**Pocket compass with a hinged cover**

**Who and why**
- For soldiers and others who walk by map. They need a direction quickly, with one hand free, from an instrument that has spent months in a pocket.
- The form is that of a covered pocket watch, hung on a neck cord.

**Use**
- The thumb of the holding hand opens it. The press takes 3 to 12 N over its whole travel, so that a pocket does not open it and a cold thumb can.
- The cover rises by itself to at least 95 degrees and stays there.
- The bearing is read directly, with nothing to set or line up first: 32 points and the half points between them, with marks at least 1.2 mm apart between centres.
- It settles within 90 seconds, to within 2 degrees of magnetic north.
- It still turns freely when held 5 degrees off level.
- Shutting the cover must make it safe to carry, with no further action.

**Size and carrying**
- Shut: at most 55 mm across, cord fitting apart, and 15 mm thick.
- At most 60 g.
- Takes a 5 mm neck cord and bears a straight tug of 30 N on it.

**Conditions**
- Sweat, damp air and pocket dust; not for immersion.
- Used in middle northern latitudes.
- A workshop must be able to open it from behind for adjustment, without damage.

**Business**
- 20,000 a year.
- Middle price: sound and repairable, not a luxury piece.
- The maker is a general small-metalwares firm with casting, moulding, press, machining, spring, heat-treatment, joining and finishing work in house or nearby, and the usual trade suppliers for glass, bearings, fasteners and wire.

## Design

**What has to turn, and in what**

The bearing must be read with nothing lined up first. A needle over a fixed dial is lighter, but the user has to turn the case until north lies under it. So the scale itself turns: a card with a magnet beneath.

A liquid-filled capsule would settle sooner. Marks 1.2 mm apart need a radius of only 64 × 1.2 / 2π = 12 mm, so one would fit the size limits. But it needs a sealed joint and room for the liquid to expand, and 90 seconds is long enough to try a dry card. I go dry.

I make the card 32 mm across. The half points start at 14 mm radius, where the pitch is 2π × 14 / 64 = 1.37 mm. From there the case adds up outward: 16 mm of card, 1.54 mm of air, a 0.61 mm bowl wall, 2.95 mm for springs and 1.4 mm of outer wall make 22.5 mm, a 45 mm case.

The card is 0.46 mm aluminium, cut and engraved in one set-up and painted. With its magnet and brass cap it weighs about 2 g. It hangs by a bought sapphire jewel, whose 0.15 mm hollow sits on a hardened steel point of 0.05 mm radius. The card's face lies 1.65 mm below the point, so it hangs level. Only magnet and pivot are steel, and the pivot stands on the axis.

The magnet is a hardened steel bar, 26 by 3 by 0.76 mm. Its south arm is 0.4 mm longer, against the dip. The cap's tail has a flat towards north, but that flat is only 2.0 mm long: 0.05 mm of play lets it turn 0.05 / 1.0, or nearly 3 degrees. So a peg on the magnet, 10.9 mm out, enters a hole in the card. Its 0.075 mm of play a side is worth 0.4 degrees.

**Shutting must also lock**

A fine point wears if the card rides on it in the pocket. A separate locking slide would be forgotten, and the brief rules it out. The cover must do the work.

The cover also needs a spring to raise it. A coil on the hinge pin would take length from the knuckles and leave the lock without a drive. Instead I put an open ring of phosphor bronze in a groove round the case. Its tab pushes up under the cover, 1.7 mm from the hinge. The shut cover presses the tab down 0.95 mm, and the ring's lower edge presses the tail of a thin bronze lever. The lever rocks, and its eye lifts the cap against the glass.

The eye rises 0.43 mm to reach the cap and lifts it another 0.40 mm. With arms of 13.5 and about 6 mm, the tail needs 0.83 × 6 / 13.5, or about 0.4 mm. The lever bends to take up the rest. Some 2.8 mm of pivot stays inside the lifted cap, so the card cannot come off.

I estimate 13 to 16 N at the tab. Falling to nothing over 0.95 mm, 13 N gives 6 mJ before friction. The lid weighs about 13 g and its centre rises 19 mm, which takes 2.4 mJ.

**One thumb, one latch**

A lid that merely snaps shut needs a fingernail and a second hand. I use a sprung hook and a button. A button through the case wall would have 1.4 mm of guide. Through the pendant that carries the cord ring, its pin gets 8.1 mm.

The pin pushes a bronze leaf, 0.7 by 2.8 mm, which bears on the bowl at mid length. The leaf's hook overlaps a tooth inside the lid by 0.35 mm. The raising spring lifts there with only 16 × 1.7 / 43 = 0.6 N, far too little to wedge the hook aside. Before it is fitted, the leaf is bent to stand 1.1 mm further out at the pin than it sits in the case. At an estimated 3.3 N per mm, the button then takes 1.1 × 3.3 = 3.6 N at rest. With a bend of 0.6 mm it would take only 2 N, and about the first third of the stroke would be under 3 N. At the end of the 1 mm stroke I estimate 2.1 × 3.3 = 6.9 N. That gives 6.9 × 14 / 0.229 = 422 MPa where the leaf bears, under the 515 MPa or so at which hard phosphor bronze yields; its life under repeated presses is to be tested. In closing, a bevel inside the lid pushes the hook aside.

**A hinge on a round outline**

The hinge has three knuckles on a 1.2 mm nickel silver pin, 17 mm long over its heads. A thick brass bearer joins the lid to its knuckle and gives the tab a flat to press on. Its heel meets a flat on the case at 110 degrees, so past upright the lid's own weight holds it open. The heel bears only about 1.4 mm from the axis. That is too little to stand much forcing, so the heel's reach stays open.

**Making 20,000 a year**

Press tools pay at this number. Back, lid and bowl are drawn from brass sheet. The lid starts at 1.2 mm and is turned inside to 0.8 mm, which leaves its lip and tooth standing. The case band is turned from free-cutting brass tube, then its slots and hinge channel are milled. Pendant, knuckles, boss, cap and bezel are turned; pin and button are cold headed; springs, lever and magnet are stamped. The bow is bent from 2.2 mm hard brass wire. Glass, jewel and lever rivet are bought.

Sweat can crack drawn or bent brass, so back, bowl and bow are first stress relieved at about 260 °C. Outer brass pieces are nickel plated, after the brazing. The bezel stays polished brass.

**Order of assembly**

Pendant and case knuckles are brazed to the band, and bearer and knuckle to the lid; then they are plated. The push pin goes in from inside and takes its button. Both springs snap into the groove. The bowl, already carrying pivot and lever, enters off centre past the hook spring and is pressed home. Then come the card, and the bezel with its glass, pressed home while the cement is soft. The lid is pinned on, the lock is tried and set from below by bending the lever's tail, the back is pressed on and the bow closed into its sockets.

**Check against the brief**

- Press of 3 to 12 N: met by estimate, with 3.6 N at rest, 1.7 × 3.3 = 5.6 N when the lid comes free and 6.9 N at the stop. The press must be measured before release.
- Cover to 95 degrees: the stop at 110 leaves room, but 6 mJ against 2.4 before friction does not yet show that the lid gets there. The throw is to be tested, also after months shut.
- Marks: 1.37 mm between centres at the closest, against 1.2, met.
- Settling: about a minute by estimate, to be tested.
- Within 2 degrees: the peg's play takes 0.4. Hole tolerances, pivot friction, and the thin nickel coat, which is slightly magnetic, are to be tested.
- 5 degrees off level: the edge of a balanced card clears the glass by 0.18 mm. Whether the south arm balances the dip that closely is to be tested.
- Safe when shut: the geometry lifts the card 0.4 mm; the clamping is to be tested.
- Size: 46.6 mm across, over the ends of the hinge, and 13 mm thick, within 55 and 15, met.
- Mass: 54 g of the 60 allowed, met.
- Cord: 9.9 mm clear between button and bow for a 5 mm cord, met.
- 30 N tug: 15 N a leg at 5.9 mm gives about 85 MPa in the wire, where hard brass yields above 400, met there. The hold of the ends in their sockets is to be tested.
- Opening from behind: the back prises off at a notch. Whether its press fit, and in repair those of bowl and bezel, bear this often without damage is to be tested.
- Sweat, damp and dust: plating outside and close fits, to be tested. There is no gasket, so rain can get in.
- Price: not costed; pieces, tools and labour must be priced at 20,000 a year before release.

The weak spots stay open until they are mended. Forcing the open lid backward with 5 N at its rim puts 5 × 44 / 1.4, about 160 N, on heel and pin, and I expect the hinge to spring not far above that: the heel must bear further from the axis, on a deeper flat. Brazing softens the lid, whose crown may dent at roughly 100 N, so it needs a thicker crown or a cooler solder. With the lid open, the fine point bears few shocks; it needs a sprung jewel. Plain hard steel may need magnetising again after knocks, which a cobalt steel magnet would resist better. Press fit and closing put some pull back into the relieved back and bow, where sweat could still crack the brass; that belongs in the sweat test, and a crack there would call for brass with less zinc. The peg shows as a 1 mm dark dot in the card.

design.py (build123d, millimetres) builds the pieces and their assembly, and ends with product, the parts list, where each made piece names the folder of its shop programs. Its other words: bodies: what moves as one, the first standing still; joins: how the copies of a body hold; joints: a tree, each at 0 in the pose drawn; after: joints that move first; holds_by: the pair that keeps a setting, or hand, or load; stops: copies that meet at the end of a range; followers: pushed along until they touch; order: each copy with the way it comes from, and how far; show: about six seconds of the product at work; flexes: a piece that bends as the hinge; bends: pressed aside as the other moves; limbs: a latch, tab or flap that bends as part of its piece; yearly: how many are made in a year; spec: the ratings, loads, sizes and flows of such a product; turn: leaves its place by turning.

FILE: design.py
"""Pocket compass in a hunter case. The pendant points to -x, the hinge lies at +x."""
from math import cos, radians, sin, sqrt, tan

from build123d import *


# Band; heights are above the floor
CASE_R, CASE_H, BAND_EDGE_R = 22.5, 13, 22.3
SEAM_Z, LEDGE_Z = 4.1, 8.5
RIM_R, RIM_EDGE_Z, RIM_TOP_Z, RIM_ROUND = 21.2, 9.5, 10.3, 0.3
WALL_R, ROOF_Z, SHELF_R, SHELF_Z, SHELF_EDGE = 21.1, 7.7, 20.5, 4.7, 0.3  # the groove that seats the springs
SPIGOT_R, SPIGOT_Z, MOUTH_R = 21.4, 3.3, 20.9  # takes the back; its mouth leads the springs in
BORE_R, SEAT_R, SEAT_Z = 18, 19, 9.3
STOP_R, STOP_Z = 17.7, 8.8  # the bowl is pressed against this shoulder
PRESS, LEAD = 0.04, 0.15  # interference a side and lead-in of back, bowl and bezel
SLOT_ANGLE, SLOT_SIDES, NOTCH_SIDES = 172, (-2.5, 3), (-1.1, 1.1)
SLOT_IN, SLOT_OUT, SLOT_CORNER = 18.35, 20.85, 0.6  # round corners

# Back and lid. A form is the radius where the crown begins to slope, that slope, its blend, and the shoulder's radius
BACK_R, BACK_T, BACK_FORM = 21.85, 0.61, (14.5, 8, 40, 3.2)
KNIFE_W, KNIFE_H = 4, 0.3  # a notch to prise the back off
LID_R, LID_T, LID_FORM = 22.35, 0.8, (10.5, 3.5, 250, 2.8)
LID_H, LID_OPEN = CASE_H - LEDGE_Z, 110
LIP_R, LIP_H, LIP_BEVEL = 21.35, 0.6, (0.55, 0.5)
TOOTH_R, TOOTH_SPAN, TOOTH_COVE = 21.15, 15, 2  # over these degrees the lip reaches into the hook's slot

# Hinge: three knuckles in one line
HINGE_X, HINGE_Z, HINGE_L = 21.7, 9, 17
KNUCKLE_D, LID_KNUCKLE_D, LID_KNUCKLE_L = 1.9, 2, 5.8
PIN_HEAD_D, PIN_HEAD_H = 1.8, 0.4
PIN_D, KNUCKLE_BORE = 1.2, 1.25
RELIEF_D, RELIEF_L = 2.2, LID_KNUCKLE_L + 0.2
KNUCKLE_L = (HINGE_L - RELIEF_L) / 2 - PIN_HEAD_H
BEARER_T, BEARER_X, BEARER_Z, BEARER_L = 1.52, 19.3, 9.5, 15
BAY_R, BAY_PLAY = 36, 0.1  # the bearer's inner edge, to which lid and rim are cut back
HEEL_X, LAND_X, LAND_Z = 23.2, 22, 7  # the open lid's stop

# Pendant and push pin; lengths run outward from the collar's seat
PENDANT_Z = 6.4
COLLAR_D, COLLAR_L, COLLAR_ROUND, NECK_D, NECK_COVES = 4, 1.8, 0.3, 2.9, (0.2, 0.6)
BALL_D, BALL_AT, PENDANT_L = 5.7, 5.5, 7.9
BUTTON_D, BUTTON_L, BUTTON_ROUND = 2.7, 1.7, 0.5
STEM_HOLE, STEM_D, STEM_L = 2.5, 2.45, 1.5
PENDANT_X = -sqrt(CASE_R**2 - (STEM_HOLE / 2) ** 2)
RECESS_D, BUTTON_IN, STROKE, BUTTON_HOLE = 2.85, 0.3, 1, (1.45, 1.4)
PUSH_BORE, PUSH_D, PUSH_HEAD, PUSH_NOSE, PUSH_CHAMFER = 1.6, 1.5, (2.2, 0.45), (0.9, 1.25), 0.1
PUSH_L = STEM_L + PENDANT_L - BUTTON_IN + BUTTON_HOLE[1]
SOCKET_D, SOCKET_Y, DRILL_SLOPE = 2.3, 1.8, tan(radians(31))

# Bow, of hard-drawn wire; it is closed until its ends press on the floors of the sockets
BOW_WIRE, BOW_R, BOW_BEND_R, BOW_BEND, BOW_TILT = 2.2, 8, 4, 40, 15
BOW_CHAMFER, BOW_PINCH = 0.15, 0.04
BOW_END = SOCKET_Y - (BOW_CHAMFER + (SOCKET_D - BOW_WIRE) / 2) * DRILL_SLOPE - BOW_PINCH
BOW_LEG = (BOW_R - BOW_BEND_R) * sin(radians(BOW_BEND)) - BOW_END

# Catch spring: a leaf of three straight runs, with its foot in the band's groove and its middle against the bowl
# It is drawn as fitted; before that, it is bent to stand 1.1 mm further out at the push pin
CATCH_T, CATCH_W, CATCH_TOP, CATCH_BEND_R = 0.7, 2.8, 7.6, 6
CATCH_FOOT, FOOT_R, FOOT_L, CATCH_FULCRUM = 93, 21, 1.9, 131
CATCH_R, CATCH_END, CATCH_SLOT, CATCH_SLOT_AT = 20.15, 4.5, (2, 1), 2.5
HOOK_W, HOOK_R, HOOK_Z, HOOK_BEVEL = 4.5, 21.5, LEDGE_Z + LIP_H + 0.2, 60

# Lift spring: an open ring of three lobes, sprung into the groove; between the front lobes it is narrower and bridges the hinge
LIFT_T, LIFT_TOP, LOBES, LOBE_END, LIFT_END = 0.55, 7.65, (-162, -75, 75), 6, 0.6
BRIDGE_X, BRIDGE_Z, BRIDGE_CORNER = 7.8, 5.8, 1
TAB_X, TAB_W, TAB_BEND, TAB_LEG, TAB_PLAY, LIFT = 19.2, 1.4, 40, 0.6, 0.15, 0.95
SPRING_BEND = 2  # inside radius of hook and tab, in thicknesses

# Bowl, glass and bezel
BOWL_R, BOWL_T, BOWL_CORNER, FLOOR_Z = 18.15, 0.61, 1.3, 3.4
WINDOW_W, WINDOW_Z, WINDOW_CORNER = 2, (4.1, 5.6), 0.4
GLASS_R, GLASS_T, GLASS_RISE, GLASS_BEVEL = 18.45, 1, 1.4, 0.5
BEZEL_H, BEZEL_OPEN_R, BEZEL_ROUND = 1.4, 18, 0.3
CEMENT = 0.07  # between glass and bezel

# Pivot and its boss
BOSS_D, BOSS_H, BOSS_CHAMFER, BOSS_TAIL_D, BOSS_HOLE, BOSS_HEAD = 3, 2, 0.5, 2, 2.1, (2.6, 0.3)
PIVOT_D, PIVOT_L, POINT_Z, POINT_R, POINT_ANGLE = 0.8, 6, 9.65, 0.05, 15

# Card, magnet, cap and jewel
CARD_R, CARD_Z, NORTH = 16, 8, 68
CARD_T, KEY_D, KEY_FLAT = 0.46, 3.3, 1.3
LINE_W, TICK_DEPTH, POINTS, POINT_W, HALF_POINT_W = 0.3, CARD_T / 4, 32, 2.1, 1.1
HUB_RING_R, POINT_RING_R, HALF_POINT_R, TICK_TIP_R = 4, 11.8, 14, 15.4
RAYS = (22.5, 45, 67.5, 90, 135, 180, 225, 270, 292.5, 315, 337.5)
STAR_AT, STAR_R, STAR_POINTS = 8.3, (1.7, 1.1), 12
MAGNET_L, MAGNET_W, MAGNET_T, MAGNET_HUB, DIP_TRIM = 26, 3, 0.76, 6.4, 0.4
PEG_AT, PEG_D, PEG_H, PEG_HOLE = 10.9, 1, 0.4, 1.15
CAP_D, CAP_H, CAP_ROUND, CAP_FOOT_H, WAIST_D, WAIST_H = 6.2, 2.15, 0.8, 0.4, 5.4, 0.7
COLLET_D, COLLET_H, COLLET_OPEN = 2.8, 0.15, 1.8
CAP_BORE, CAP_MOUTH, CAP_HEAD = 1.6, 2.2, (3.9, 0.35)
JEWEL_D, JEWEL_H, JEWEL_R, JEWEL_DEPTH = 2, 1, 0.15, 0.5

# Lock lever
LEVER_T, LEVER_W, LEVER_BEND_R, TAIL_RISE, TAIL_X = 0.3, 1.3, 1, 18, 19.6
EYE_D, EYE_HOLE, EYE_Z, EYE_BEND_X = 4.6, 2.4, 6, 3.2
ROCKER_X, ARM_W, PAD_D, PAD_AT = (11.3, 13.5), 0.8, 3, (12.4, 7.9)
RIVET_D, RIVET_HOLE, RIVET_HEAD = 1, 1.05, 1.8

STANDING = (Align.CENTER, Align.CENTER, Align.MIN)
HANGING = (Align.CENTER, Align.CENTER, Align.MAX)


def radial(r, angle, z=0):
    return Vector(r * cos(radians(angle)), r * sin(radians(angle)), z)


def corners(*places):
    """The corners of the sketch in hand that lie nearest these places."""
    return [vertices().sort_by_distance(Vector(*place))[0] for place in places]


def hinge_bay(x):
    """The disc that reaches in to x at the hinge."""
    with BuildSketch() as bay:
        with Locations((x + BAY_R, 0)):
            Circle(BAY_R)
    return bay.sketch


def make_band():
    with BuildPart() as band:
        with BuildSketch(Plane.XZ):
            with BuildLine():
                Polyline((BAND_EDGE_R, LEDGE_Z), (RIM_R, LEDGE_Z), (RIM_R, RIM_EDGE_Z), (SEAT_R + RIM_ROUND, RIM_TOP_Z),
                         (SEAT_R, RIM_TOP_Z), (SEAT_R, SEAT_Z), (STOP_R, SEAT_Z), (STOP_R, STOP_Z), (BORE_R, STOP_Z),
                         (BORE_R, ROOF_Z), (WALL_R, ROOF_Z), (WALL_R, SHELF_Z), (SHELF_R, SHELF_Z), (SHELF_R, SHELF_Z - SHELF_EDGE),
                         (MOUTH_R, SPIGOT_Z), (SPIGOT_R, SPIGOT_Z), (SPIGOT_R, SEAM_Z), (BAND_EDGE_R, SEAM_Z))
                ThreePointArc((BAND_EDGE_R, SEAM_Z), (CASE_R, (SEAM_Z + LEDGE_Z) / 2), (BAND_EDGE_R, LEDGE_Z))
            make_face()
            fillet(corners((RIM_R, RIM_EDGE_Z)), RIM_ROUND)
            chamfer(corners((SPIGOT_R, SPIGOT_Z)), LEAD)
        revolve(axis=Axis.Z)
        # the tab's slot guides its back and opens to the bezel; above the ledge the hook's runs out through the rim
        for angle, (left, right), inner, outer, z in (
                (0, NOTCH_SIDES, TAB_X - TAB_PLAY, WALL_R, ROOF_Z), (0, NOTCH_SIDES, SLOT_IN, WALL_R, SEAT_Z),
                (SLOT_ANGLE, SLOT_SIDES, SLOT_IN, SLOT_OUT, ROOF_Z), (SLOT_ANGLE, SLOT_SIDES, SLOT_IN, CASE_R, LEDGE_Z)):
            with BuildSketch(Plane.XY.offset(z)):
                with Locations(Rot(0, 0, angle) * Pos(inner, left)):
                    RectangleRounded(outer - inner, right - left, SLOT_CORNER, align=Align.MIN)
            extrude(amount=CASE_H, mode=Mode.SUBTRACT)
        # bay and channel for the hinge, and the land for the heel
        with BuildSketch(Plane.XY.offset(HINGE_Z)):
            add(hinge_bay(BEARER_X - BAY_PLAY))
        extrude(amount=CASE_H, mode=Mode.SUBTRACT)
        with Locations(Pos(HINGE_X, 0, HINGE_Z) * Rot(90, 0, 0)):
            Cylinder(KNUCKLE_D / 2, CASE_R, mode=Mode.SUBTRACT)
            Cylinder(RELIEF_D / 2, RELIEF_L, mode=Mode.SUBTRACT)
        with Locations((LAND_X, 0, LAND_Z)):
            Box(CASE_R, CASE_R, CASE_H, align=(Align.MIN, Align.CENTER, Align.MIN), mode=Mode.SUBTRACT)
        with Locations(Pos(-CASE_R, 0, PENDANT_Z) * Rot(0, -90, 0)):
            Hole(STEM_HOLE / 2, 2)
    return band.part


def dish(r, height, form, inset=0):
    """The solid outside of a drawn shell with its crown on z = 0, or what lies inset within it."""
    crown_r, slope, blend, shoulder = form
    a = radians(slope)
    knee = (crown_r - inset * tan(a / 2), inset)
    edge = (r - inset, (r - inset - crown_r) * tan(a) + inset / cos(a))
    with BuildPart() as solid:
        with BuildSketch(Plane.XZ):
            Polygon((0, inset), knee, edge, (r - inset, height), (0, height), align=None)
            fillet(corners(knee), blend - inset)
            fillet(corners(edge), shoulder - inset)
        revolve(axis=Axis.Z)
    return solid.part


def make_back():
    with BuildPart() as back:
        add(dish(BACK_R, SEAM_Z, BACK_FORM))
        add(dish(BACK_R, SEAM_Z, BACK_FORM, BACK_T), mode=Mode.SUBTRACT)
        with Locations((0, 0, SPIGOT_Z - LEAD)):
            Cylinder(SPIGOT_R - PRESS, SEAM_Z, align=STANDING, mode=Mode.SUBTRACT)
        with Locations((0, BACK_R, SEAM_Z)):
            Box(KNIFE_W, KNIFE_W, KNIFE_H, align=HANGING, mode=Mode.SUBTRACT)
    return back.part


LID_NOTCH_Z = CASE_H - BEARER_Z - BEARER_T
LIP_START, LIP_SWEEP = TOOTH_SPAN / 2 - SLOT_ANGLE, 360 - TOOTH_SPAN


def make_lid():
    """Lies on its crown. The bevel pushes the hook aside, and the tooth on the lip takes it."""
    with BuildPart() as lid:
        add(dish(LID_R, LID_H, LID_FORM))
        add(dish(LID_R, LID_H - LIP_H, LID_FORM, LID_T), mode=Mode.SUBTRACT)
        with Locations((0, 0, LID_H)):
            Cylinder(TOOTH_R, LIP_H, align=HANGING, mode=Mode.SUBTRACT)
            Cone(TOOTH_R, TOOTH_R + LIP_BEVEL[0], LIP_BEVEL[1], align=HANGING, mode=Mode.SUBTRACT)
        # beside the tooth, the lip is cut back to pass the band's rim
        with BuildSketch(Plane.XY.offset(LID_H)):
            with BuildLine():
                lip = CenterArc((0, 0), LIP_R - TOOTH_COVE, LIP_START, LIP_SWEEP)
            SlotArc(lip, 2 * TOOTH_COVE)
        extrude(amount=-LIP_H, mode=Mode.SUBTRACT)
        with BuildSketch(Plane.XY.offset(LID_NOTCH_Z)):
            add(hinge_bay(BEARER_X))
        extrude(amount=LID_H, mode=Mode.SUBTRACT)
    return lid.part


def bearer_outline():
    with BuildSketch() as outline:
        Rectangle(2 * LID_R, BEARER_L)
        Circle(LID_R, mode=Mode.INTERSECT)
        add(hinge_bay(BEARER_X), mode=Mode.INTERSECT)
        with Locations((HINGE_X, 0)):
            Rectangle(HEEL_X - HINGE_X, LID_KNUCKLE_L, align=(Align.MIN, Align.CENTER))
    return outline.sketch


PIN_IN_BEARER = Pos(HINGE_X, 0, HINGE_Z - BEARER_Z)


def make_lid_bearer():
    """Fills the lid's notch and covers the tab. Its groove seats the lid's knuckle; its heel lies flat on the band's land."""
    with BuildPart() as bearer:
        extrude(bearer_outline(), BEARER_T)
        with Locations(PIN_IN_BEARER * Rot(90, 0, 0)):
            Cylinder(LID_KNUCKLE_D / 2, LID_KNUCKLE_L, mode=Mode.SUBTRACT)
        with Locations(*[PIN_IN_BEARER * Rot(side, 0, 0) * Pos(0, 0, LID_KNUCKLE_L / 2) for side in (90, -90)]):
            Cylinder(RELIEF_D / 2, BEARER_L, align=STANDING, mode=Mode.SUBTRACT)
        with Locations(PIN_IN_BEARER * Rot(0, -LID_OPEN, 0) * Pos(LAND_X - HINGE_X, 0)):
            Box(BEARER_T, BEARER_L, HINGE_Z - LAND_Z, align=(Align.MAX, Align.CENTER, Align.MAX), mode=Mode.SUBTRACT)
    return bearer.part


def make_knuckle(d, length):
    with BuildPart() as knuckle:
        Cylinder(d / 2, length, align=STANDING)
        Hole(KNUCKLE_BORE / 2)
    return knuckle.part


def make_lid_knuckle():
    return make_knuckle(LID_KNUCKLE_D, LID_KNUCKLE_L)


def make_case_knuckle():
    return make_knuckle(KNUCKLE_D, KNUCKLE_L)


def make_hinge_pin():
    """Both ends are peened after fitting."""
    with BuildPart() as pin:
        Cylinder(PIN_D / 2, HINGE_L / 2, align=STANDING)
        with Locations((0, 0, HINGE_L / 2)):
            Cylinder(PIN_HEAD_D / 2, PIN_HEAD_H, align=HANGING)
        fillet(faces().sort_by(Axis.Z)[-1].edges(), PIN_HEAD_H - 0.05)
        mirror(about=Plane.XY)
    return pin.part


def make_pendant():
    ball_r, neck_r = BALL_D / 2, NECK_D / 2
    neck_end = BALL_AT - sqrt(ball_r**2 - neck_r**2)
    mouth_r = sqrt(ball_r**2 - (PENDANT_L - BALL_AT) ** 2)
    with BuildPart() as pendant:
        with BuildSketch(Plane.XZ):
            with BuildLine():
                Polyline((mouth_r, PENDANT_L), (0, PENDANT_L), (0, -STEM_L), (STEM_D / 2, -STEM_L), (STEM_D / 2, 0),
                         (COLLAR_D / 2, 0), (COLLAR_D / 2, COLLAR_L), (neck_r, COLLAR_L), (neck_r, neck_end))
                ThreePointArc((neck_r, neck_end), (ball_r, BALL_AT), (mouth_r, PENDANT_L))
            make_face()
            fillet(corners((COLLAR_D / 2, COLLAR_L)), COLLAR_ROUND)
            for height, cove in zip((COLLAR_L, neck_end), NECK_COVES):
                fillet(corners((neck_r, height)), cove)
        revolve(axis=Axis.Z)
        with Locations((0, 0, PENDANT_L)):
            CounterBoreHole(PUSH_BORE / 2, RECESS_D / 2, BUTTON_IN + STROKE)
        # sockets for the bow, ending in the drill's point
        with Locations(*[Pos(0, 0, BALL_AT) * Rot(side, 0, 0) * Pos(0, 0, SOCKET_Y) for side in (90, -90)]):
            Cylinder(SOCKET_D / 2, ball_r, align=STANDING, mode=Mode.SUBTRACT)
            Cone(0, SOCKET_D / 2, SOCKET_D / 2 * DRILL_SLOPE, align=HANGING, mode=Mode.SUBTRACT)
    return pendant.part


def make_push_pin():
    """Goes in from inside the case. Its head bears on the catch spring, its nose carries it, and its knurled end takes the button."""
    with BuildPart() as pin:
        Cylinder(PUSH_D / 2, PUSH_L, align=STANDING)
        Cylinder(PUSH_HEAD[0] / 2, PUSH_HEAD[1], align=HANGING)
        Cylinder(PUSH_NOSE[0] / 2, PUSH_HEAD[1] + PUSH_NOSE[1], align=HANGING)
        chamfer([edges().sort_by(Axis.Z)[k] for k in (0, -1)], PUSH_CHAMFER)
    return pin.part


def make_button():
    with BuildPart() as button:
        Cylinder(BUTTON_D / 2, BUTTON_IN + BUTTON_L, align=STANDING)
        fillet(edges().sort_by(Axis.Z)[-1], BUTTON_ROUND)
        Cylinder(BUTTON_HOLE[0] / 2, BUTTON_HOLE[1], align=STANDING, mode=Mode.SUBTRACT)
    return button.part


def make_bow():
    """Swings about the y axis, on which its two ends lie."""
    with BuildPart() as bow:
        with BuildLine() as path:
            leg = Line((0, BOW_END), (0, BOW_END + BOW_LEG))
            knee = JernArc(leg @ 1, leg % 1, BOW_BEND_R, BOW_BEND)
            JernArc(knee @ 1, knee % 1, BOW_R, 180 - BOW_BEND)
        with BuildSketch(Plane.XZ.offset(-BOW_END)):
            Circle(BOW_WIRE / 2)
        sweep(path=path.line)
        chamfer(faces().sort_by_distance((0, 0, 0))[0].edges(), BOW_CHAMFER)
        mirror(about=Plane.XZ)
    return bow.part


def knee(r, angle, next_r, next_angle):
    """Where two straight runs meet; each passes the axis at a distance r, square to its angle."""
    turn = radians(next_angle - angle)
    return radial(r, angle) + radial((next_r - r * cos(turn)) / sin(turn), angle + 90)


def catch_path():
    foot, middle, flat = (FOOT_R - CATCH_T / 2, CATCH_FOOT), (BOWL_R + CATCH_T / 2, CATCH_FULCRUM), (CATCH_R - CATCH_T / 2, SLOT_ANGLE)
    with BuildLine() as path:
        FilletPolyline(radial(*foot) - radial(FOOT_L, CATCH_FOOT + 90), knee(*foot, *middle), knee(*middle, *flat),
                       radial(*flat) + radial(CATCH_END, SLOT_ANGLE + 90), radius=CATCH_BEND_R)
    return path.wire()


def lift_path():
    """Each lobe touches the groove's wall; straight runs join them."""
    off_centre = (WALL_R - LIFT_T - TAB_X) / (1 - cos(radians(LOBES[-1])))
    ends = [LOBES[0] - LOBE_END, *[(a + b) / 2 for a, b in zip(LOBES, LOBES[1:])], LOBES[-1] + LOBE_END]
    with BuildLine() as path:
        arcs = [CenterArc(radial(off_centre, lobe), WALL_R - LIFT_T / 2 - off_centre, a, b - a) for lobe, a, b in zip(LOBES, ends, ends[1:])]
        for a, b in zip(arcs, arcs[1:]):
            Line(a @ 1, b @ 0)
        Line(arcs[0] @ 0 - (arcs[0] % 0) * LIFT_END, arcs[0] @ 0)
        Line(arcs[-1] @ 1, arcs[-1] @ 1 + (arcs[-1] % 1) * LIFT_END)
    return path.wire()


# A finger is its width, its straight stem, the angle that it bends outward, and its straight leg
HOOK = HOOK_W, HOOK_Z - SPRING_BEND * CATCH_T - CATCH_TOP, 90, CATCH_T
TAB_RISE = (SPRING_BEND + 1) * LIFT_T * sin(radians(TAB_BEND)) + TAB_LEG * cos(radians(TAB_BEND))
TAB = TAB_W, BEARER_Z + LIFT - TAB_RISE - LIFT_TOP, TAB_BEND, TAB_LEG


def spring(path, t, height, top, finger, angle, r):
    """A strip on edge along the path, with a finger that rises from its top at angle and r."""
    width, stem, bend, leg = finger
    with BuildPart() as strip:
        with BuildSketch(Plane.XY.offset(top)):
            add(path)
            trace(line_width=t)
        extrude(amount=-height)
        with BuildSketch(Plane.XZ.rotated((0, 0, angle))):
            with BuildLine():
                rise = Line((r, top), (r, top + stem))
                turn = JernArc(rise @ 1, rise % 1, (SPRING_BEND + 0.5) * t, -bend)
                Line(turn @ 1, turn @ 1 + (turn % 1) * leg)
            trace(line_width=t)
        extrude(amount=width / 2, both=True)
    return strip.part


def make_catch_spring():
    leaf = spring(catch_path(), CATCH_T, CATCH_W, CATCH_TOP, HOOK, SLOT_ANGLE, CATCH_R - CATCH_T / 2)
    with BuildPart() as catch:
        add(leaf)
        # the hook's tip follows the curve of the lid's wall, and is bevelled to lead the lip in
        lean = HOOK_Z / tan(radians(HOOK_BEVEL))
        Cone(HOOK_R + lean, HOOK_R - lean, 2 * HOOK_Z, align=STANDING, mode=Mode.INTERSECT)
        # the slot rides on the push pin's nose, which sets the hook's height
        with BuildSketch(Plane.YZ.rotated((0, 0, SLOT_ANGLE))):
            with Locations((CATCH_SLOT_AT, PENDANT_Z)):
                SlotOverall(*CATCH_SLOT)
        extrude(amount=CASE_R, mode=Mode.SUBTRACT)
    return catch.part


def make_lift_spring():
    ring = spring(lift_path(), LIFT_T, LIFT_TOP - SHELF_Z, LIFT_TOP, TAB, 0, TAB_X + LIFT_T / 2)
    with BuildPart() as lift:
        add(ring)
        # the bridge's lower edge bears on the lock lever
        with BuildSketch(Plane.XZ):
            with Locations((BRIDGE_X, BRIDGE_Z)):
                RectangleRounded(CASE_R, BRIDGE_Z, BRIDGE_CORNER, align=(Align.MIN, Align.MAX))
        extrude(amount=CASE_R, both=True, mode=Mode.SUBTRACT)
    return lift.part


def bowl_form(height, inset=0):
    """The solid outside of the bowl, with the floor's top on z = 0, or what lies inset within it."""
    with BuildPart() as solid:
        with Locations((0, 0, height)):
            Cylinder(BOWL_R - inset, height + BOWL_T - inset, align=HANGING)
        fillet(edges().sort_by(Axis.Z)[0], BOWL_CORNER + BOWL_T - inset)
    return solid.part

BOWL_H, BOWL_FIT_Z = STOP_Z - FLOOR_Z, CATCH_TOP - FLOOR_Z

def make_bowl():
    fit = BORE_R + PRESS
    with BuildPart() as bowl:
        add(bowl_form(BOWL_H))
        add(bowl_form(BOWL_H, BOWL_T), mode=Mode.SUBTRACT)
        # the rim is turned to press into the band
        with BuildSketch(Plane.XZ):
            Polygon((fit, BOWL_FIT_Z), (CASE_R, BOWL_FIT_Z), (CASE_R, BOWL_H), (fit - LEAD, BOWL_H), (fit, BOWL_H - LEAD), align=None)
        revolve(axis=Axis.Z, mode=Mode.SUBTRACT)
        Hole(BOSS_HOLE / 2)
        with Locations(PAD_AT):
            Hole(RIVET_HOLE / 2)
        # window for the lock lever
        with BuildSketch(Plane.YZ):
            with Locations((0, sum(WINDOW_Z) / 2 - FLOOR_Z)):
                RectangleRounded(WINDOW_W, WINDOW_Z[1] - WINDOW_Z[0], WINDOW_CORNER)
        extrude(amount=CASE_R, mode=Mode.SUBTRACT)
    return bowl.part


def make_glass():
    """A low-domed watch glass with a bevelled edge."""
    top_r = GLASS_R - GLASS_BEVEL
    with BuildPart() as glass:
        with BuildSketch(Plane.XZ):
            with BuildLine():
                Polyline((BORE_R, 0), (GLASS_R, 0), (GLASS_R, GLASS_T - GLASS_BEVEL), (top_r, GLASS_T))
                TangentArc((0, GLASS_RISE + GLASS_T), (top_r, GLASS_T), tangent=(1, 0))
                Line((0, GLASS_RISE + GLASS_T), (0, GLASS_RISE))
                TangentArc((0, GLASS_RISE), (BORE_R, 0), tangent=(1, 0))
            make_face()
        revolve(axis=Axis.Z)
    return glass.part


def make_bezel():
    """Carries the glass, and is pressed down until its own foot meets the seat."""
    outside, inside = SEAT_R + PRESS, GLASS_R + CEMENT
    cone = GLASS_R + GLASS_T - GLASS_BEVEL + CEMENT * sqrt(2)
    with BuildPart() as bezel:
        with BuildSketch(Plane.XZ):
            Polygon((inside, 0), (outside - LEAD, 0), (outside, LEAD), (outside, BEZEL_H), (BEZEL_OPEN_R, BEZEL_H),
                    (BEZEL_OPEN_R, cone - BEZEL_OPEN_R), (inside, cone - inside), align=None)
            fillet(corners((outside, BEZEL_H), (BEZEL_OPEN_R, BEZEL_H)), BEZEL_ROUND)
        revolve(axis=Axis.Z)
    return bezel.part


PIVOT_FOOT = POINT_Z - PIVOT_L - FLOOR_Z


def make_boss():
    """The floor of its blind hole sets the point's height."""
    with BuildPart() as boss:
        Cylinder(BOSS_D / 2, BOSS_H, align=STANDING)
        chamfer(edges().sort_by(Axis.Z)[-1], BOSS_CHAMFER)
        Cylinder(BOSS_TAIL_D / 2, BOWL_T, align=HANGING)
        with Locations((0, 0, -BOWL_T)):
            Cylinder(BOSS_HEAD[0] / 2, BOSS_HEAD[1], align=HANGING)
        with Locations((0, 0, BOSS_H)):
            Hole(PIVOT_D / 2, BOSS_H - PIVOT_FOOT)
    return boss.part


def make_pivot():
    a = radians(POINT_ANGLE)
    apex = PIVOT_L + POINT_R / sin(a) - POINT_R
    blend = (POINT_R * cos(a), PIVOT_L - POINT_R + POINT_R * sin(a))
    with BuildPart() as pivot:
        with BuildSketch(Plane.XZ):
            with BuildLine():
                Polyline((0, PIVOT_L), (0, 0), (PIVOT_D / 2, 0), (PIVOT_D / 2, apex - PIVOT_D / 2 / tan(a)), blend)
                TangentArc((0, PIVOT_L), blend, tangent=(1, 0))
            make_face()
        revolve(axis=Axis.Z)
    return pivot.part


# The ticks that the card is read by, with north along x: a point and a half point, repeated all round, and the north star
TICKS = [[Vector(r, y).rotate(Axis.Z, turn) for r, y in ((base, -width / 2), (TICK_TIP_R, 0), (base, width / 2))]
         for turn, base, width in ((0, POINT_RING_R, POINT_W), (180 / POINTS, HALF_POINT_R, HALF_POINT_W))]
STAR = [Vector(STAR_AT, 0) + radial(STAR_R[k % 2], 180 * k / STAR_POINTS) for k in range(2 * STAR_POINTS)]


def groove_within(figure):
    with BuildSketch() as groove:
        Polygon(*figure, align=None)
        offset(amount=-LINE_W, kind=Kind.INTERSECTION, mode=Mode.SUBTRACT)
    return groove.sketch


def north_key(play=0):
    """The section of the cap's tail: its flat faces north, and brings the magnet's peg to its hole in the card."""
    with BuildSketch() as key:
        Circle(KEY_D / 2 - play)
        split(bisect_by=Plane.YZ.offset(KEY_FLAT - play), keep=Keep.BOTTOM)
    return key.sketch


def make_card():
    """Its face lies on z = 0."""
    with BuildPart() as card:
        Cylinder(CARD_R, CARD_T, align=HANGING)
        extrude(north_key(), -CARD_T, mode=Mode.SUBTRACT)
        with Locations((PEG_AT, 0)):
            Hole(PEG_HOLE / 2)
        with BuildSketch():
            Circle(HUB_RING_R + LINE_W / 2)
            Circle(HUB_RING_R - LINE_W / 2, mode=Mode.SUBTRACT)
            add(groove_within(STAR))
            with PolarLocations(0, POINTS):
                for tick in TICKS:
                    add(groove_within(tick))
            with Locations(*[Rot(0, 0, angle) * Pos(HUB_RING_R, 0) for angle in RAYS]):
                Rectangle(POINT_RING_R - HUB_RING_R, LINE_W, align=(Align.MIN, Align.CENTER))
        extrude(amount=-TICK_DEPTH, mode=Mode.SUBTRACT)
    return card.part


def make_magnet():
    """Its south arm is the longer, to balance the dip. A half-sheared peg on its north arm sets it to the card's north."""
    with BuildPart() as magnet:
        with BuildSketch():
            with Locations((-DIP_TRIM / 2, 0)):
                Rectangle(MAGNET_L, MAGNET_W)
            Circle(MAGNET_HUB / 2)
            fillet(vertices().filter_by(lambda corner: abs(corner.Y) > 1), 0.5)
            add(north_key(), mode=Mode.SUBTRACT)
        extrude(amount=MAGNET_T)
        with Locations((PEG_AT, 0)):
            Cylinder(PEG_D / 2, MAGNET_T + PEG_H, align=STANDING)
            Cylinder(PEG_D / 2, PEG_H, align=STANDING, mode=Mode.SUBTRACT)
    return magnet.part


def make_cap():
    """Stands on the card's face. Riveting swells its tail into card and magnet; its collet is burnished over the jewel."""
    r, waist, head = CAP_D / 2, WAIST_D / 2, CAP_FOOT_H + WAIST_H
    with BuildPart() as cap:
        with BuildSketch(Plane.XZ):
            Polygon((0, 0), (r, 0), (r, CAP_FOOT_H), (waist, CAP_FOOT_H), (waist, head), (r, head), (r, CAP_H),
                    (COLLET_D / 2, CAP_H), (COLLET_D / 2 - COLLET_H, CAP_H + COLLET_H), (COLLET_OPEN / 2, CAP_H + COLLET_H),
                    (COLLET_OPEN / 2, CAP_H), (0, CAP_H), align=None)
            fillet(corners((r, CAP_H)), CAP_ROUND)
        revolve(axis=Axis.Z)
        extrude(north_key(), -CARD_T - MAGNET_T)
        with Locations((0, 0, -CARD_T - MAGNET_T)):
            Cylinder(CAP_HEAD[0] / 2, CAP_HEAD[1], align=HANGING)
        with Locations(faces().sort_by(Axis.Z)[0]):
            CounterSinkHole(CAP_BORE / 2, CAP_MOUTH / 2, counter_sink_angle=90)
        with Locations((0, 0, CAP_H)):
            Cylinder(JEWEL_D / 2, JEWEL_H, align=HANGING, mode=Mode.SUBTRACT)
    return cap.part


def make_jewel():
    """A sapphire cone jewel; the bottom of its hollow lies on z = 0."""
    blend = (JEWEL_R * sqrt(0.5), JEWEL_R * (sqrt(0.5) - 1))
    with BuildPart() as jewel:
        with BuildSketch(Plane.XZ):
            with BuildLine():
                Polyline((0, 0), (0, JEWEL_H - JEWEL_DEPTH), (JEWEL_D / 2, JEWEL_H - JEWEL_DEPTH), (JEWEL_D / 2, -JEWEL_DEPTH),
                         (sum(blend) + JEWEL_DEPTH, -JEWEL_DEPTH), blend)
                TangentArc((0, 0), blend, tangent=(1, 0))
            make_face()
        revolve(axis=Axis.Z)
    return jewel.part


LEVER_PATH = [Vector(x, z + LEVER_T / 2) for x, z in (
    (0, EYE_Z - FLOOR_Z - LEVER_T), (EYE_BEND_X, EYE_Z - FLOOR_Z - LEVER_T), (ROCKER_X[0], 0), (ROCKER_X[1], 0),
    (TAIL_X, (TAIL_X - ROCKER_X[1]) * tan(radians(TAIL_RISE))))]


def make_lock_lever():
    """Rocks on its bend at the floor, twisting the side arm that leads to its riveted pad."""
    with BuildPart() as lever:
        with BuildSketch(Plane.XZ):
            with BuildLine():
                FilletPolyline(*LEVER_PATH, radius=LEVER_BEND_R + LEVER_T / 2)
            trace(line_width=LEVER_T)
        extrude(amount=LEVER_W / 2, both=True)
        with Locations((0, 0, EYE_Z - FLOOR_Z)):
            Cylinder(EYE_D / 2, LEVER_T, align=HANGING)
            Hole(EYE_HOLE / 2)
        with BuildSketch():
            with Locations(PAD_AT):
                Rectangle(ARM_W, PAD_AT[1], align=(Align.CENTER, Align.MAX))
                Circle(PAD_D / 2)
                Circle(RIVET_HOLE / 2, mode=Mode.SUBTRACT)
        extrude(amount=LEVER_T)
    return lever.part


def make_lever_rivet():
    """Round-head rivet, as set."""
    grip, head_h = LEVER_T + BOWL_T, 0.6
    with BuildPart() as rivet:
        with BuildSketch(Plane.XZ):
            with BuildLine():
                Polyline((RIVET_HEAD / 2, 0), (RIVET_D / 2, 0), (RIVET_D / 2, -grip), (RIVET_HEAD / 2, -grip))
                TangentArc((0, head_h), (RIVET_HEAD / 2, 0), tangent=(1, 0))
                TangentArc((0, -grip - head_h), (RIVET_HEAD / 2, -grip), tangent=(1, 0))
                Line((0, head_h), (0, -grip - head_h))
            make_face()
        revolve(axis=Axis.Z)
    return rivet.part


HINGE = Pos(HINGE_X, 0, HINGE_Z)
OPENED = HINGE * Rot(0, LID_OPEN, 0) * HINGE.inverse()
PENDANT = Pos(PENDANT_X, 0, PENDANT_Z) * Rot(0, -90, 0)
BOW_AT = (PENDANT_X - BALL_AT, 0, PENDANT_Z)
CARD = Pos(0, 0, CARD_Z) * Rot(0, 0, NORTH)

if __name__ == "__main__":
    knuckle = make_case_knuckle()
    assembly = Compound(children=[
        make_band(),  # Band-1
        make_back(),  # Back-1
        *[HINGE * Rot(side, 0, 0) * Pos(0, 0, RELIEF_L / 2) * knuckle for side in (90, -90)],  # Case knuckle
        HINGE * Rot(90, 0, 0) * make_hinge_pin(),  # Hinge pin-1
        OPENED * Pos(0, 0, CASE_H) * Rot(180, 0, 0) * make_lid(),  # Lid-1
        OPENED * Pos(0, 0, BEARER_Z) * make_lid_bearer(),  # Lid bearer-1
        HINGE * Rot(90, 0, 0) * Pos(0, 0, -LID_KNUCKLE_L / 2) * make_lid_knuckle(),  # Lid knuckle-1
        PENDANT * make_pendant(),  # Pendant-1
        PENDANT * Pos(0, 0, -STEM_L) * make_push_pin(),  # Push pin-1
        PENDANT * Pos(0, 0, PENDANT_L - BUTTON_IN) * make_button(),  # Button-1
        Pos(BOW_AT) * Rot(0, BOW_TILT, 0) * make_bow(),  # Bow-1
        make_catch_spring(),  # Catch spring-1
        make_lift_spring(),  # Lift spring-1
        Pos(0, 0, FLOOR_Z) * make_bowl(),  # Bowl-1
        Pos(0, 0, FLOOR_Z) * make_boss(),  # Boss-1
        Pos(0, 0, POINT_Z - PIVOT_L) * make_pivot(),  # Pivot-1
        Pos(0, 0, FLOOR_Z) * make_lock_lever(),  # Lock lever-1
        Pos(*PAD_AT, FLOOR_Z + LEVER_T) * make_lever_rivet(),  # Lever rivet-1
        CARD * make_card(),  # Card-1
        CARD * Pos(0, 0, -CARD_T - MAGNET_T) * make_magnet(),  # Magnet-1
        CARD * make_cap(),  # Cap-1
        Pos(0, 0, POINT_Z) * make_jewel(),  # Jewel-1
        Pos(0, 0, SEAT_Z) * make_glass(),  # Glass-1
        Pos(0, 0, SEAT_Z) * make_bezel(),  # Bezel-1
    ])


def made(folder, material, finish, **more):
    return {"folder": folder, "material": material, "finish": finish, **more}


def put(copy, way=None, travel=10):
    return {"put": [copy], "from": way, "travel": travel} if way else {"put": [copy]}


UP, DOWN, OUTWARD, ALONG_PIN = [0, 0, 1], [0, 0, -1], [-1, 0, 0], [0, 1, 0]
INSIDE_LID = [-sin(radians(LID_OPEN)), 0, -cos(radians(LID_OPEN))]
CARD_LIFT = SEAT_Z + GLASS_RISE - CARD_Z - CAP_H - COLLET_H
FULCRUM = radial(BOWL_R, CATCH_FULCRUM, PENDANT_Z)

product = {
    "name": "Pocket compass",
    "yearly": 20000,
    "pieces": {
        # back, bowl and bow are stress relieved at about 260 C, back and bow before plating
        "Band": made("band", "brass C360", "nickel"),
        "Back": made("back", "brass C260", "nickel"),
        "Lid": made("lid", "brass C260", "nickel"),
        "Lid bearer": made("lid_bearer", "brass C260", "nickel"),
        "Lid knuckle": made("lid_knuckle", "brass C360", "nickel"),
        "Case knuckle": made("case_knuckle", "brass C360", "nickel"),
        "Hinge pin": made("hinge_pin", "nickel silver", "nickel silver", set=True),
        "Pendant": made("pendant", "brass C360", "nickel"),
        "Push pin": made("push_pin", "brass C260", "brass"),
        "Button": made("button", "brass C260", "nickel"),
        "Bow": made("bow", "brass C260", "nickel", set=True),
        "Catch spring": made("catch_spring", "phosphor bronze", "nickel", flexible=True),
        "Lift spring": made("lift_spring", "phosphor bronze", "nickel", flexible=True),
        "Bowl": made("bowl", "brass C260", "brass"),
        "Boss": made("boss", "brass C260", "brass", set=True),
        "Pivot": made("pivot", "tool steel O1", "steel"),
        "Lock lever": made("lock_lever", "phosphor bronze", "bronze", flexible=True),
        "Card": made("card", "aluminium 5052-H32", "#c4c0a8 paint"),
        # glass-hard tool steel, like a compass needle; the riveted card is magnetised in a coil, with its flat to the north
        "Magnet": made("magnet", "tool steel O1", "blackened steel"),
        "Cap": made("cap", "brass C260", "brass", set=True),
        "Bezel": made("bezel", "brass C360", "brass"),
        "Lever rivet": {"bought": f"RIVET {RIVET_D}x{LEVER_T + BOWL_T:g}", "material": "brass C260", "finish": "brass"},
        "Jewel": {"bought": "sapphire cone jewel 2 x 1, R 0.15", "material": "sapphire", "finish": "#6b6650 plastic", "grams": 0.01},
        "Glass": {"bought": "watch glass 36.9 x 1, low dome", "material": "glass", "finish": "clear", "grams": 2.7},
    },
    "bodies": {
        "case": ["Band-1"],
        "lid": ["Lid-1", "Lid bearer-1", "Lid knuckle-1"],
        "button": ["Push pin-1", "Button-1"],
        "lift": ["Lift spring-1"],
        "bow": ["Bow-1"],
        "card": ["Card-1", "Magnet-1", "Cap-1", "Jewel-1"],
    },
    "joins": [
        # silver-brazed by torch before plating, in a jig that lines up the knuckles and the bow's sockets
        ["Pendant-1", "Band-1", "solder"], ["Case knuckle-1", "Band-1", "solder"], ["Case knuckle-2", "Band-1", "solder"],
        ["Lid bearer-1", "Lid-1", "solder"], ["Lid knuckle-1", "Lid bearer-1", "solder"],
        ["Hinge pin-1", "Case knuckle-1", "stake"], ["Hinge pin-1", "Case knuckle-2", "stake"],
        ["Button-1", "Push pin-1", "press"],
        # both springs are sprung in over the shelf of the band's groove
        ["Catch spring-1", "Band-1", "snap"], ["Lift spring-1", "Band-1", "snap"],
        ["Back-1", "Band-1", "press"], ["Bowl-1", "Band-1", "press"], ["Bezel-1", "Band-1", "press"],
        # the cement is still soft when the bezel is pressed home, so the glass takes none of that load
        ["Glass-1", "Bezel-1", "glue"],
        # the loose boss is squeezed onto the pivot in a collet, then riveted on a hollow anvil
        ["Pivot-1", "Boss-1", "crimp"], ["Boss-1", "Bowl-1", "stake"],
        # the cap's tail clamps card and magnet together
        ["Cap-1", "Magnet-1", "stake"], ["Cap-1", "Jewel-1", "stake"],
    ],
    "joints": [
        # the button is needed only to open: in closing, the lid's bevel pushes the hook aside
        {"name": "lid", "type": "hinge", "on": "case", "moves": "lid", "at": [HINGE_X, 0, HINGE_Z], "axis": ALONG_PIN,
         "range": [-LID_OPEN, 0], "after": {"button": STROKE}, "holds_by": ["Catch spring-1", "Lid-1"]},
        {"name": "button", "type": "slide", "on": "case", "moves": "button", "at": BOW_AT, "axis": [1, 0, 0], "range": [0, STROKE]},
        # only the lift spring's bridge sinks, by bending and twisting, while the rest stays in the groove
        {"name": "lift", "type": "hinge", "on": "case", "moves": "lift", "at": [BRIDGE_X, 0, ROOF_Z], "axis": ALONG_PIN,
         "range": [0, 4.6], "flexes": "Lift spring-1"},
        {"name": "bow", "type": "hinge", "on": "case", "moves": "bow", "at": BOW_AT, "axis": ALONG_PIN, "range": [-33, 133],
         "holds_by": ["Bow-1", "Pendant-1"]},
        # the earth's field turns the card without end and the lock lever lifts it; it also tilts 5 degrees on its point
        {"name": "card", "type": "turn-slide", "on": "case", "moves": "card", "at": [0, 0, POINT_Z], "axis": UP,
         "range": {"slide": [0, CARD_LIFT], "turn": [-180, 180]}, "holds_by": "load"},
    ],
    "limbs": [
        # the catch spring bends on both sides of the place where it bears on the bowl
        {"name": "catch", "of": "Catch spring-1", "box": [[-CASE_R, -CASE_R, 0], [FULCRUM.X, CASE_R, CASE_H]],
         "at": FULCRUM, "axis": UP, "range": [0, 4]},
        {"name": "lock", "of": "Lock lever-1", "box": [[-EYE_D, -EYE_D, -1], [CASE_R, PAD_AT[1] / 2, CASE_H]],
         "at": [ROCKER_X[1], 0, 0], "axis": ALONG_PIN, "range": [0, 3]},
    ],
    "followers": [
        {"joint": "catch", "between": ["catch", "Push pin-1"], "toward": -1},
        {"joint": "lift", "between": ["Lift spring-1", "Lid bearer-1"], "toward": -1},
        {"joint": "lock", "between": ["lock", "Lift spring-1"], "toward": -1},
        {"joint": "card.slide", "between": ["Cap-1", "lock"], "toward": -1},
    ],
    "bends": [["Lock lever-1", "Lift spring-1"]],
    "stops": [
        {"joint": "lid", "at": 0, "between": ["Lid bearer-1", "Band-1"]},
        {"joint": "lid", "at": -LID_OPEN, "between": ["Lid-1", "Band-1"]},
        {"joint": "button", "at": 0, "between": ["Push pin-1", "Pendant-1"]},
        {"joint": "button", "at": STROKE, "between": ["Button-1", "Pendant-1"]},
        {"joint": "card.slide", "at": 0, "between": ["Jewel-1", "Pivot-1"]},
        {"joint": "card.slide", "at": CARD_LIFT, "between": ["Cap-1", "Glass-1"]},
    ],
    "order": [
        put("Band-1"), put("Pendant-1", OUTWARD), put("Case knuckle-1", UP), put("Case knuckle-2", UP),
        put("Push pin-1", [1, 0, 0], 14), put("Button-1", OUTWARD),
        {"put": ["Catch spring-1"], "path": [radial(-1.1, SLOT_ANGLE + 12), [0, 0, -10]]}, put("Lift spring-1", DOWN),
        {"group": "pivot", "steps": [put("Boss-1"), put("Pivot-1", UP)]},
        # the lever's tail goes through the window first, then its eye swings down over the pivot
        {"group": "bowl", "steps": [
            put("Bowl-1"), put("@pivot", UP),
            {"put": ["Lock lever-1"], "turn": {"at": [BOWL_R, 0, sum(WINDOW_Z) / 2], "axis": ALONG_PIN, "angle": TAIL_RISE},
             "path": [[-2.6, 0, 0], [0, 0, 10]]},
            put("Lever rivet-1", UP)]},
        # the bowl enters off centre, is pushed over against the catch spring, and is pressed home with its window to the hinge
        {"put": ["@bowl"], "path": [[0, 0, -1.2], [0, -0.7, 0], [0, 0, -10]]},
        {"group": "card", "steps": [put("Card-1"), put("Magnet-1", DOWN), put("Cap-1", UP), put("Jewel-1", UP)]},
        # the card's heading is checked against a meridian line before the bezel goes on
        put("@card", UP), {"group": "crystal", "steps": [put("Bezel-1"), put("Glass-1", DOWN)]}, put("@crystal", UP),
        {"group": "lid", "steps": [put("Lid-1"), put("Lid bearer-1", INSIDE_LID), put("Lid knuckle-1", INSIDE_LID)]},
        put("@lid", [1, 0, 1]), put("Hinge pin-1", ALONG_PIN, 20),
        # the lock is tried, and set from below by bending the lever's tail, before the back goes on
        put("Back-1", DOWN), put("Bow-1", UP),
    ],
    "show": [
        {"move": {"card.turn": 70}, "seconds": 0.7}, {"move": {"card.turn": -35}, "seconds": 0.8}, {"move": {"card.turn": 0}, "seconds": 0.6},
        {"move": {"button": STROKE}, "seconds": 0.2}, {"move": {"lid": -LID_OPEN}, "seconds": 1}, {"move": {"button": 0}, "seconds": 0.2},
        {"move": {"bow": 70}, "seconds": 0.5}, {"move": {"bow": 0}, "seconds": 0.5},
        {"move": {"button": STROKE}, "seconds": 0.3}, {"move": {"lid": 0}, "seconds": 0.7}, {"move": {"button": 0}, "seconds": 0.2},
        {"move": {"card.turn": 25}, "seconds": 0.4}, {"move": {"card.turn": 0}, "seconds": 0.4},
    ],
    "spec": {"size": [None, 2 * CASE_R, None], "grams": 54, "loads": [{"on": "Bow-1", "newtons": 30, "way": OUTWARD}]},
}
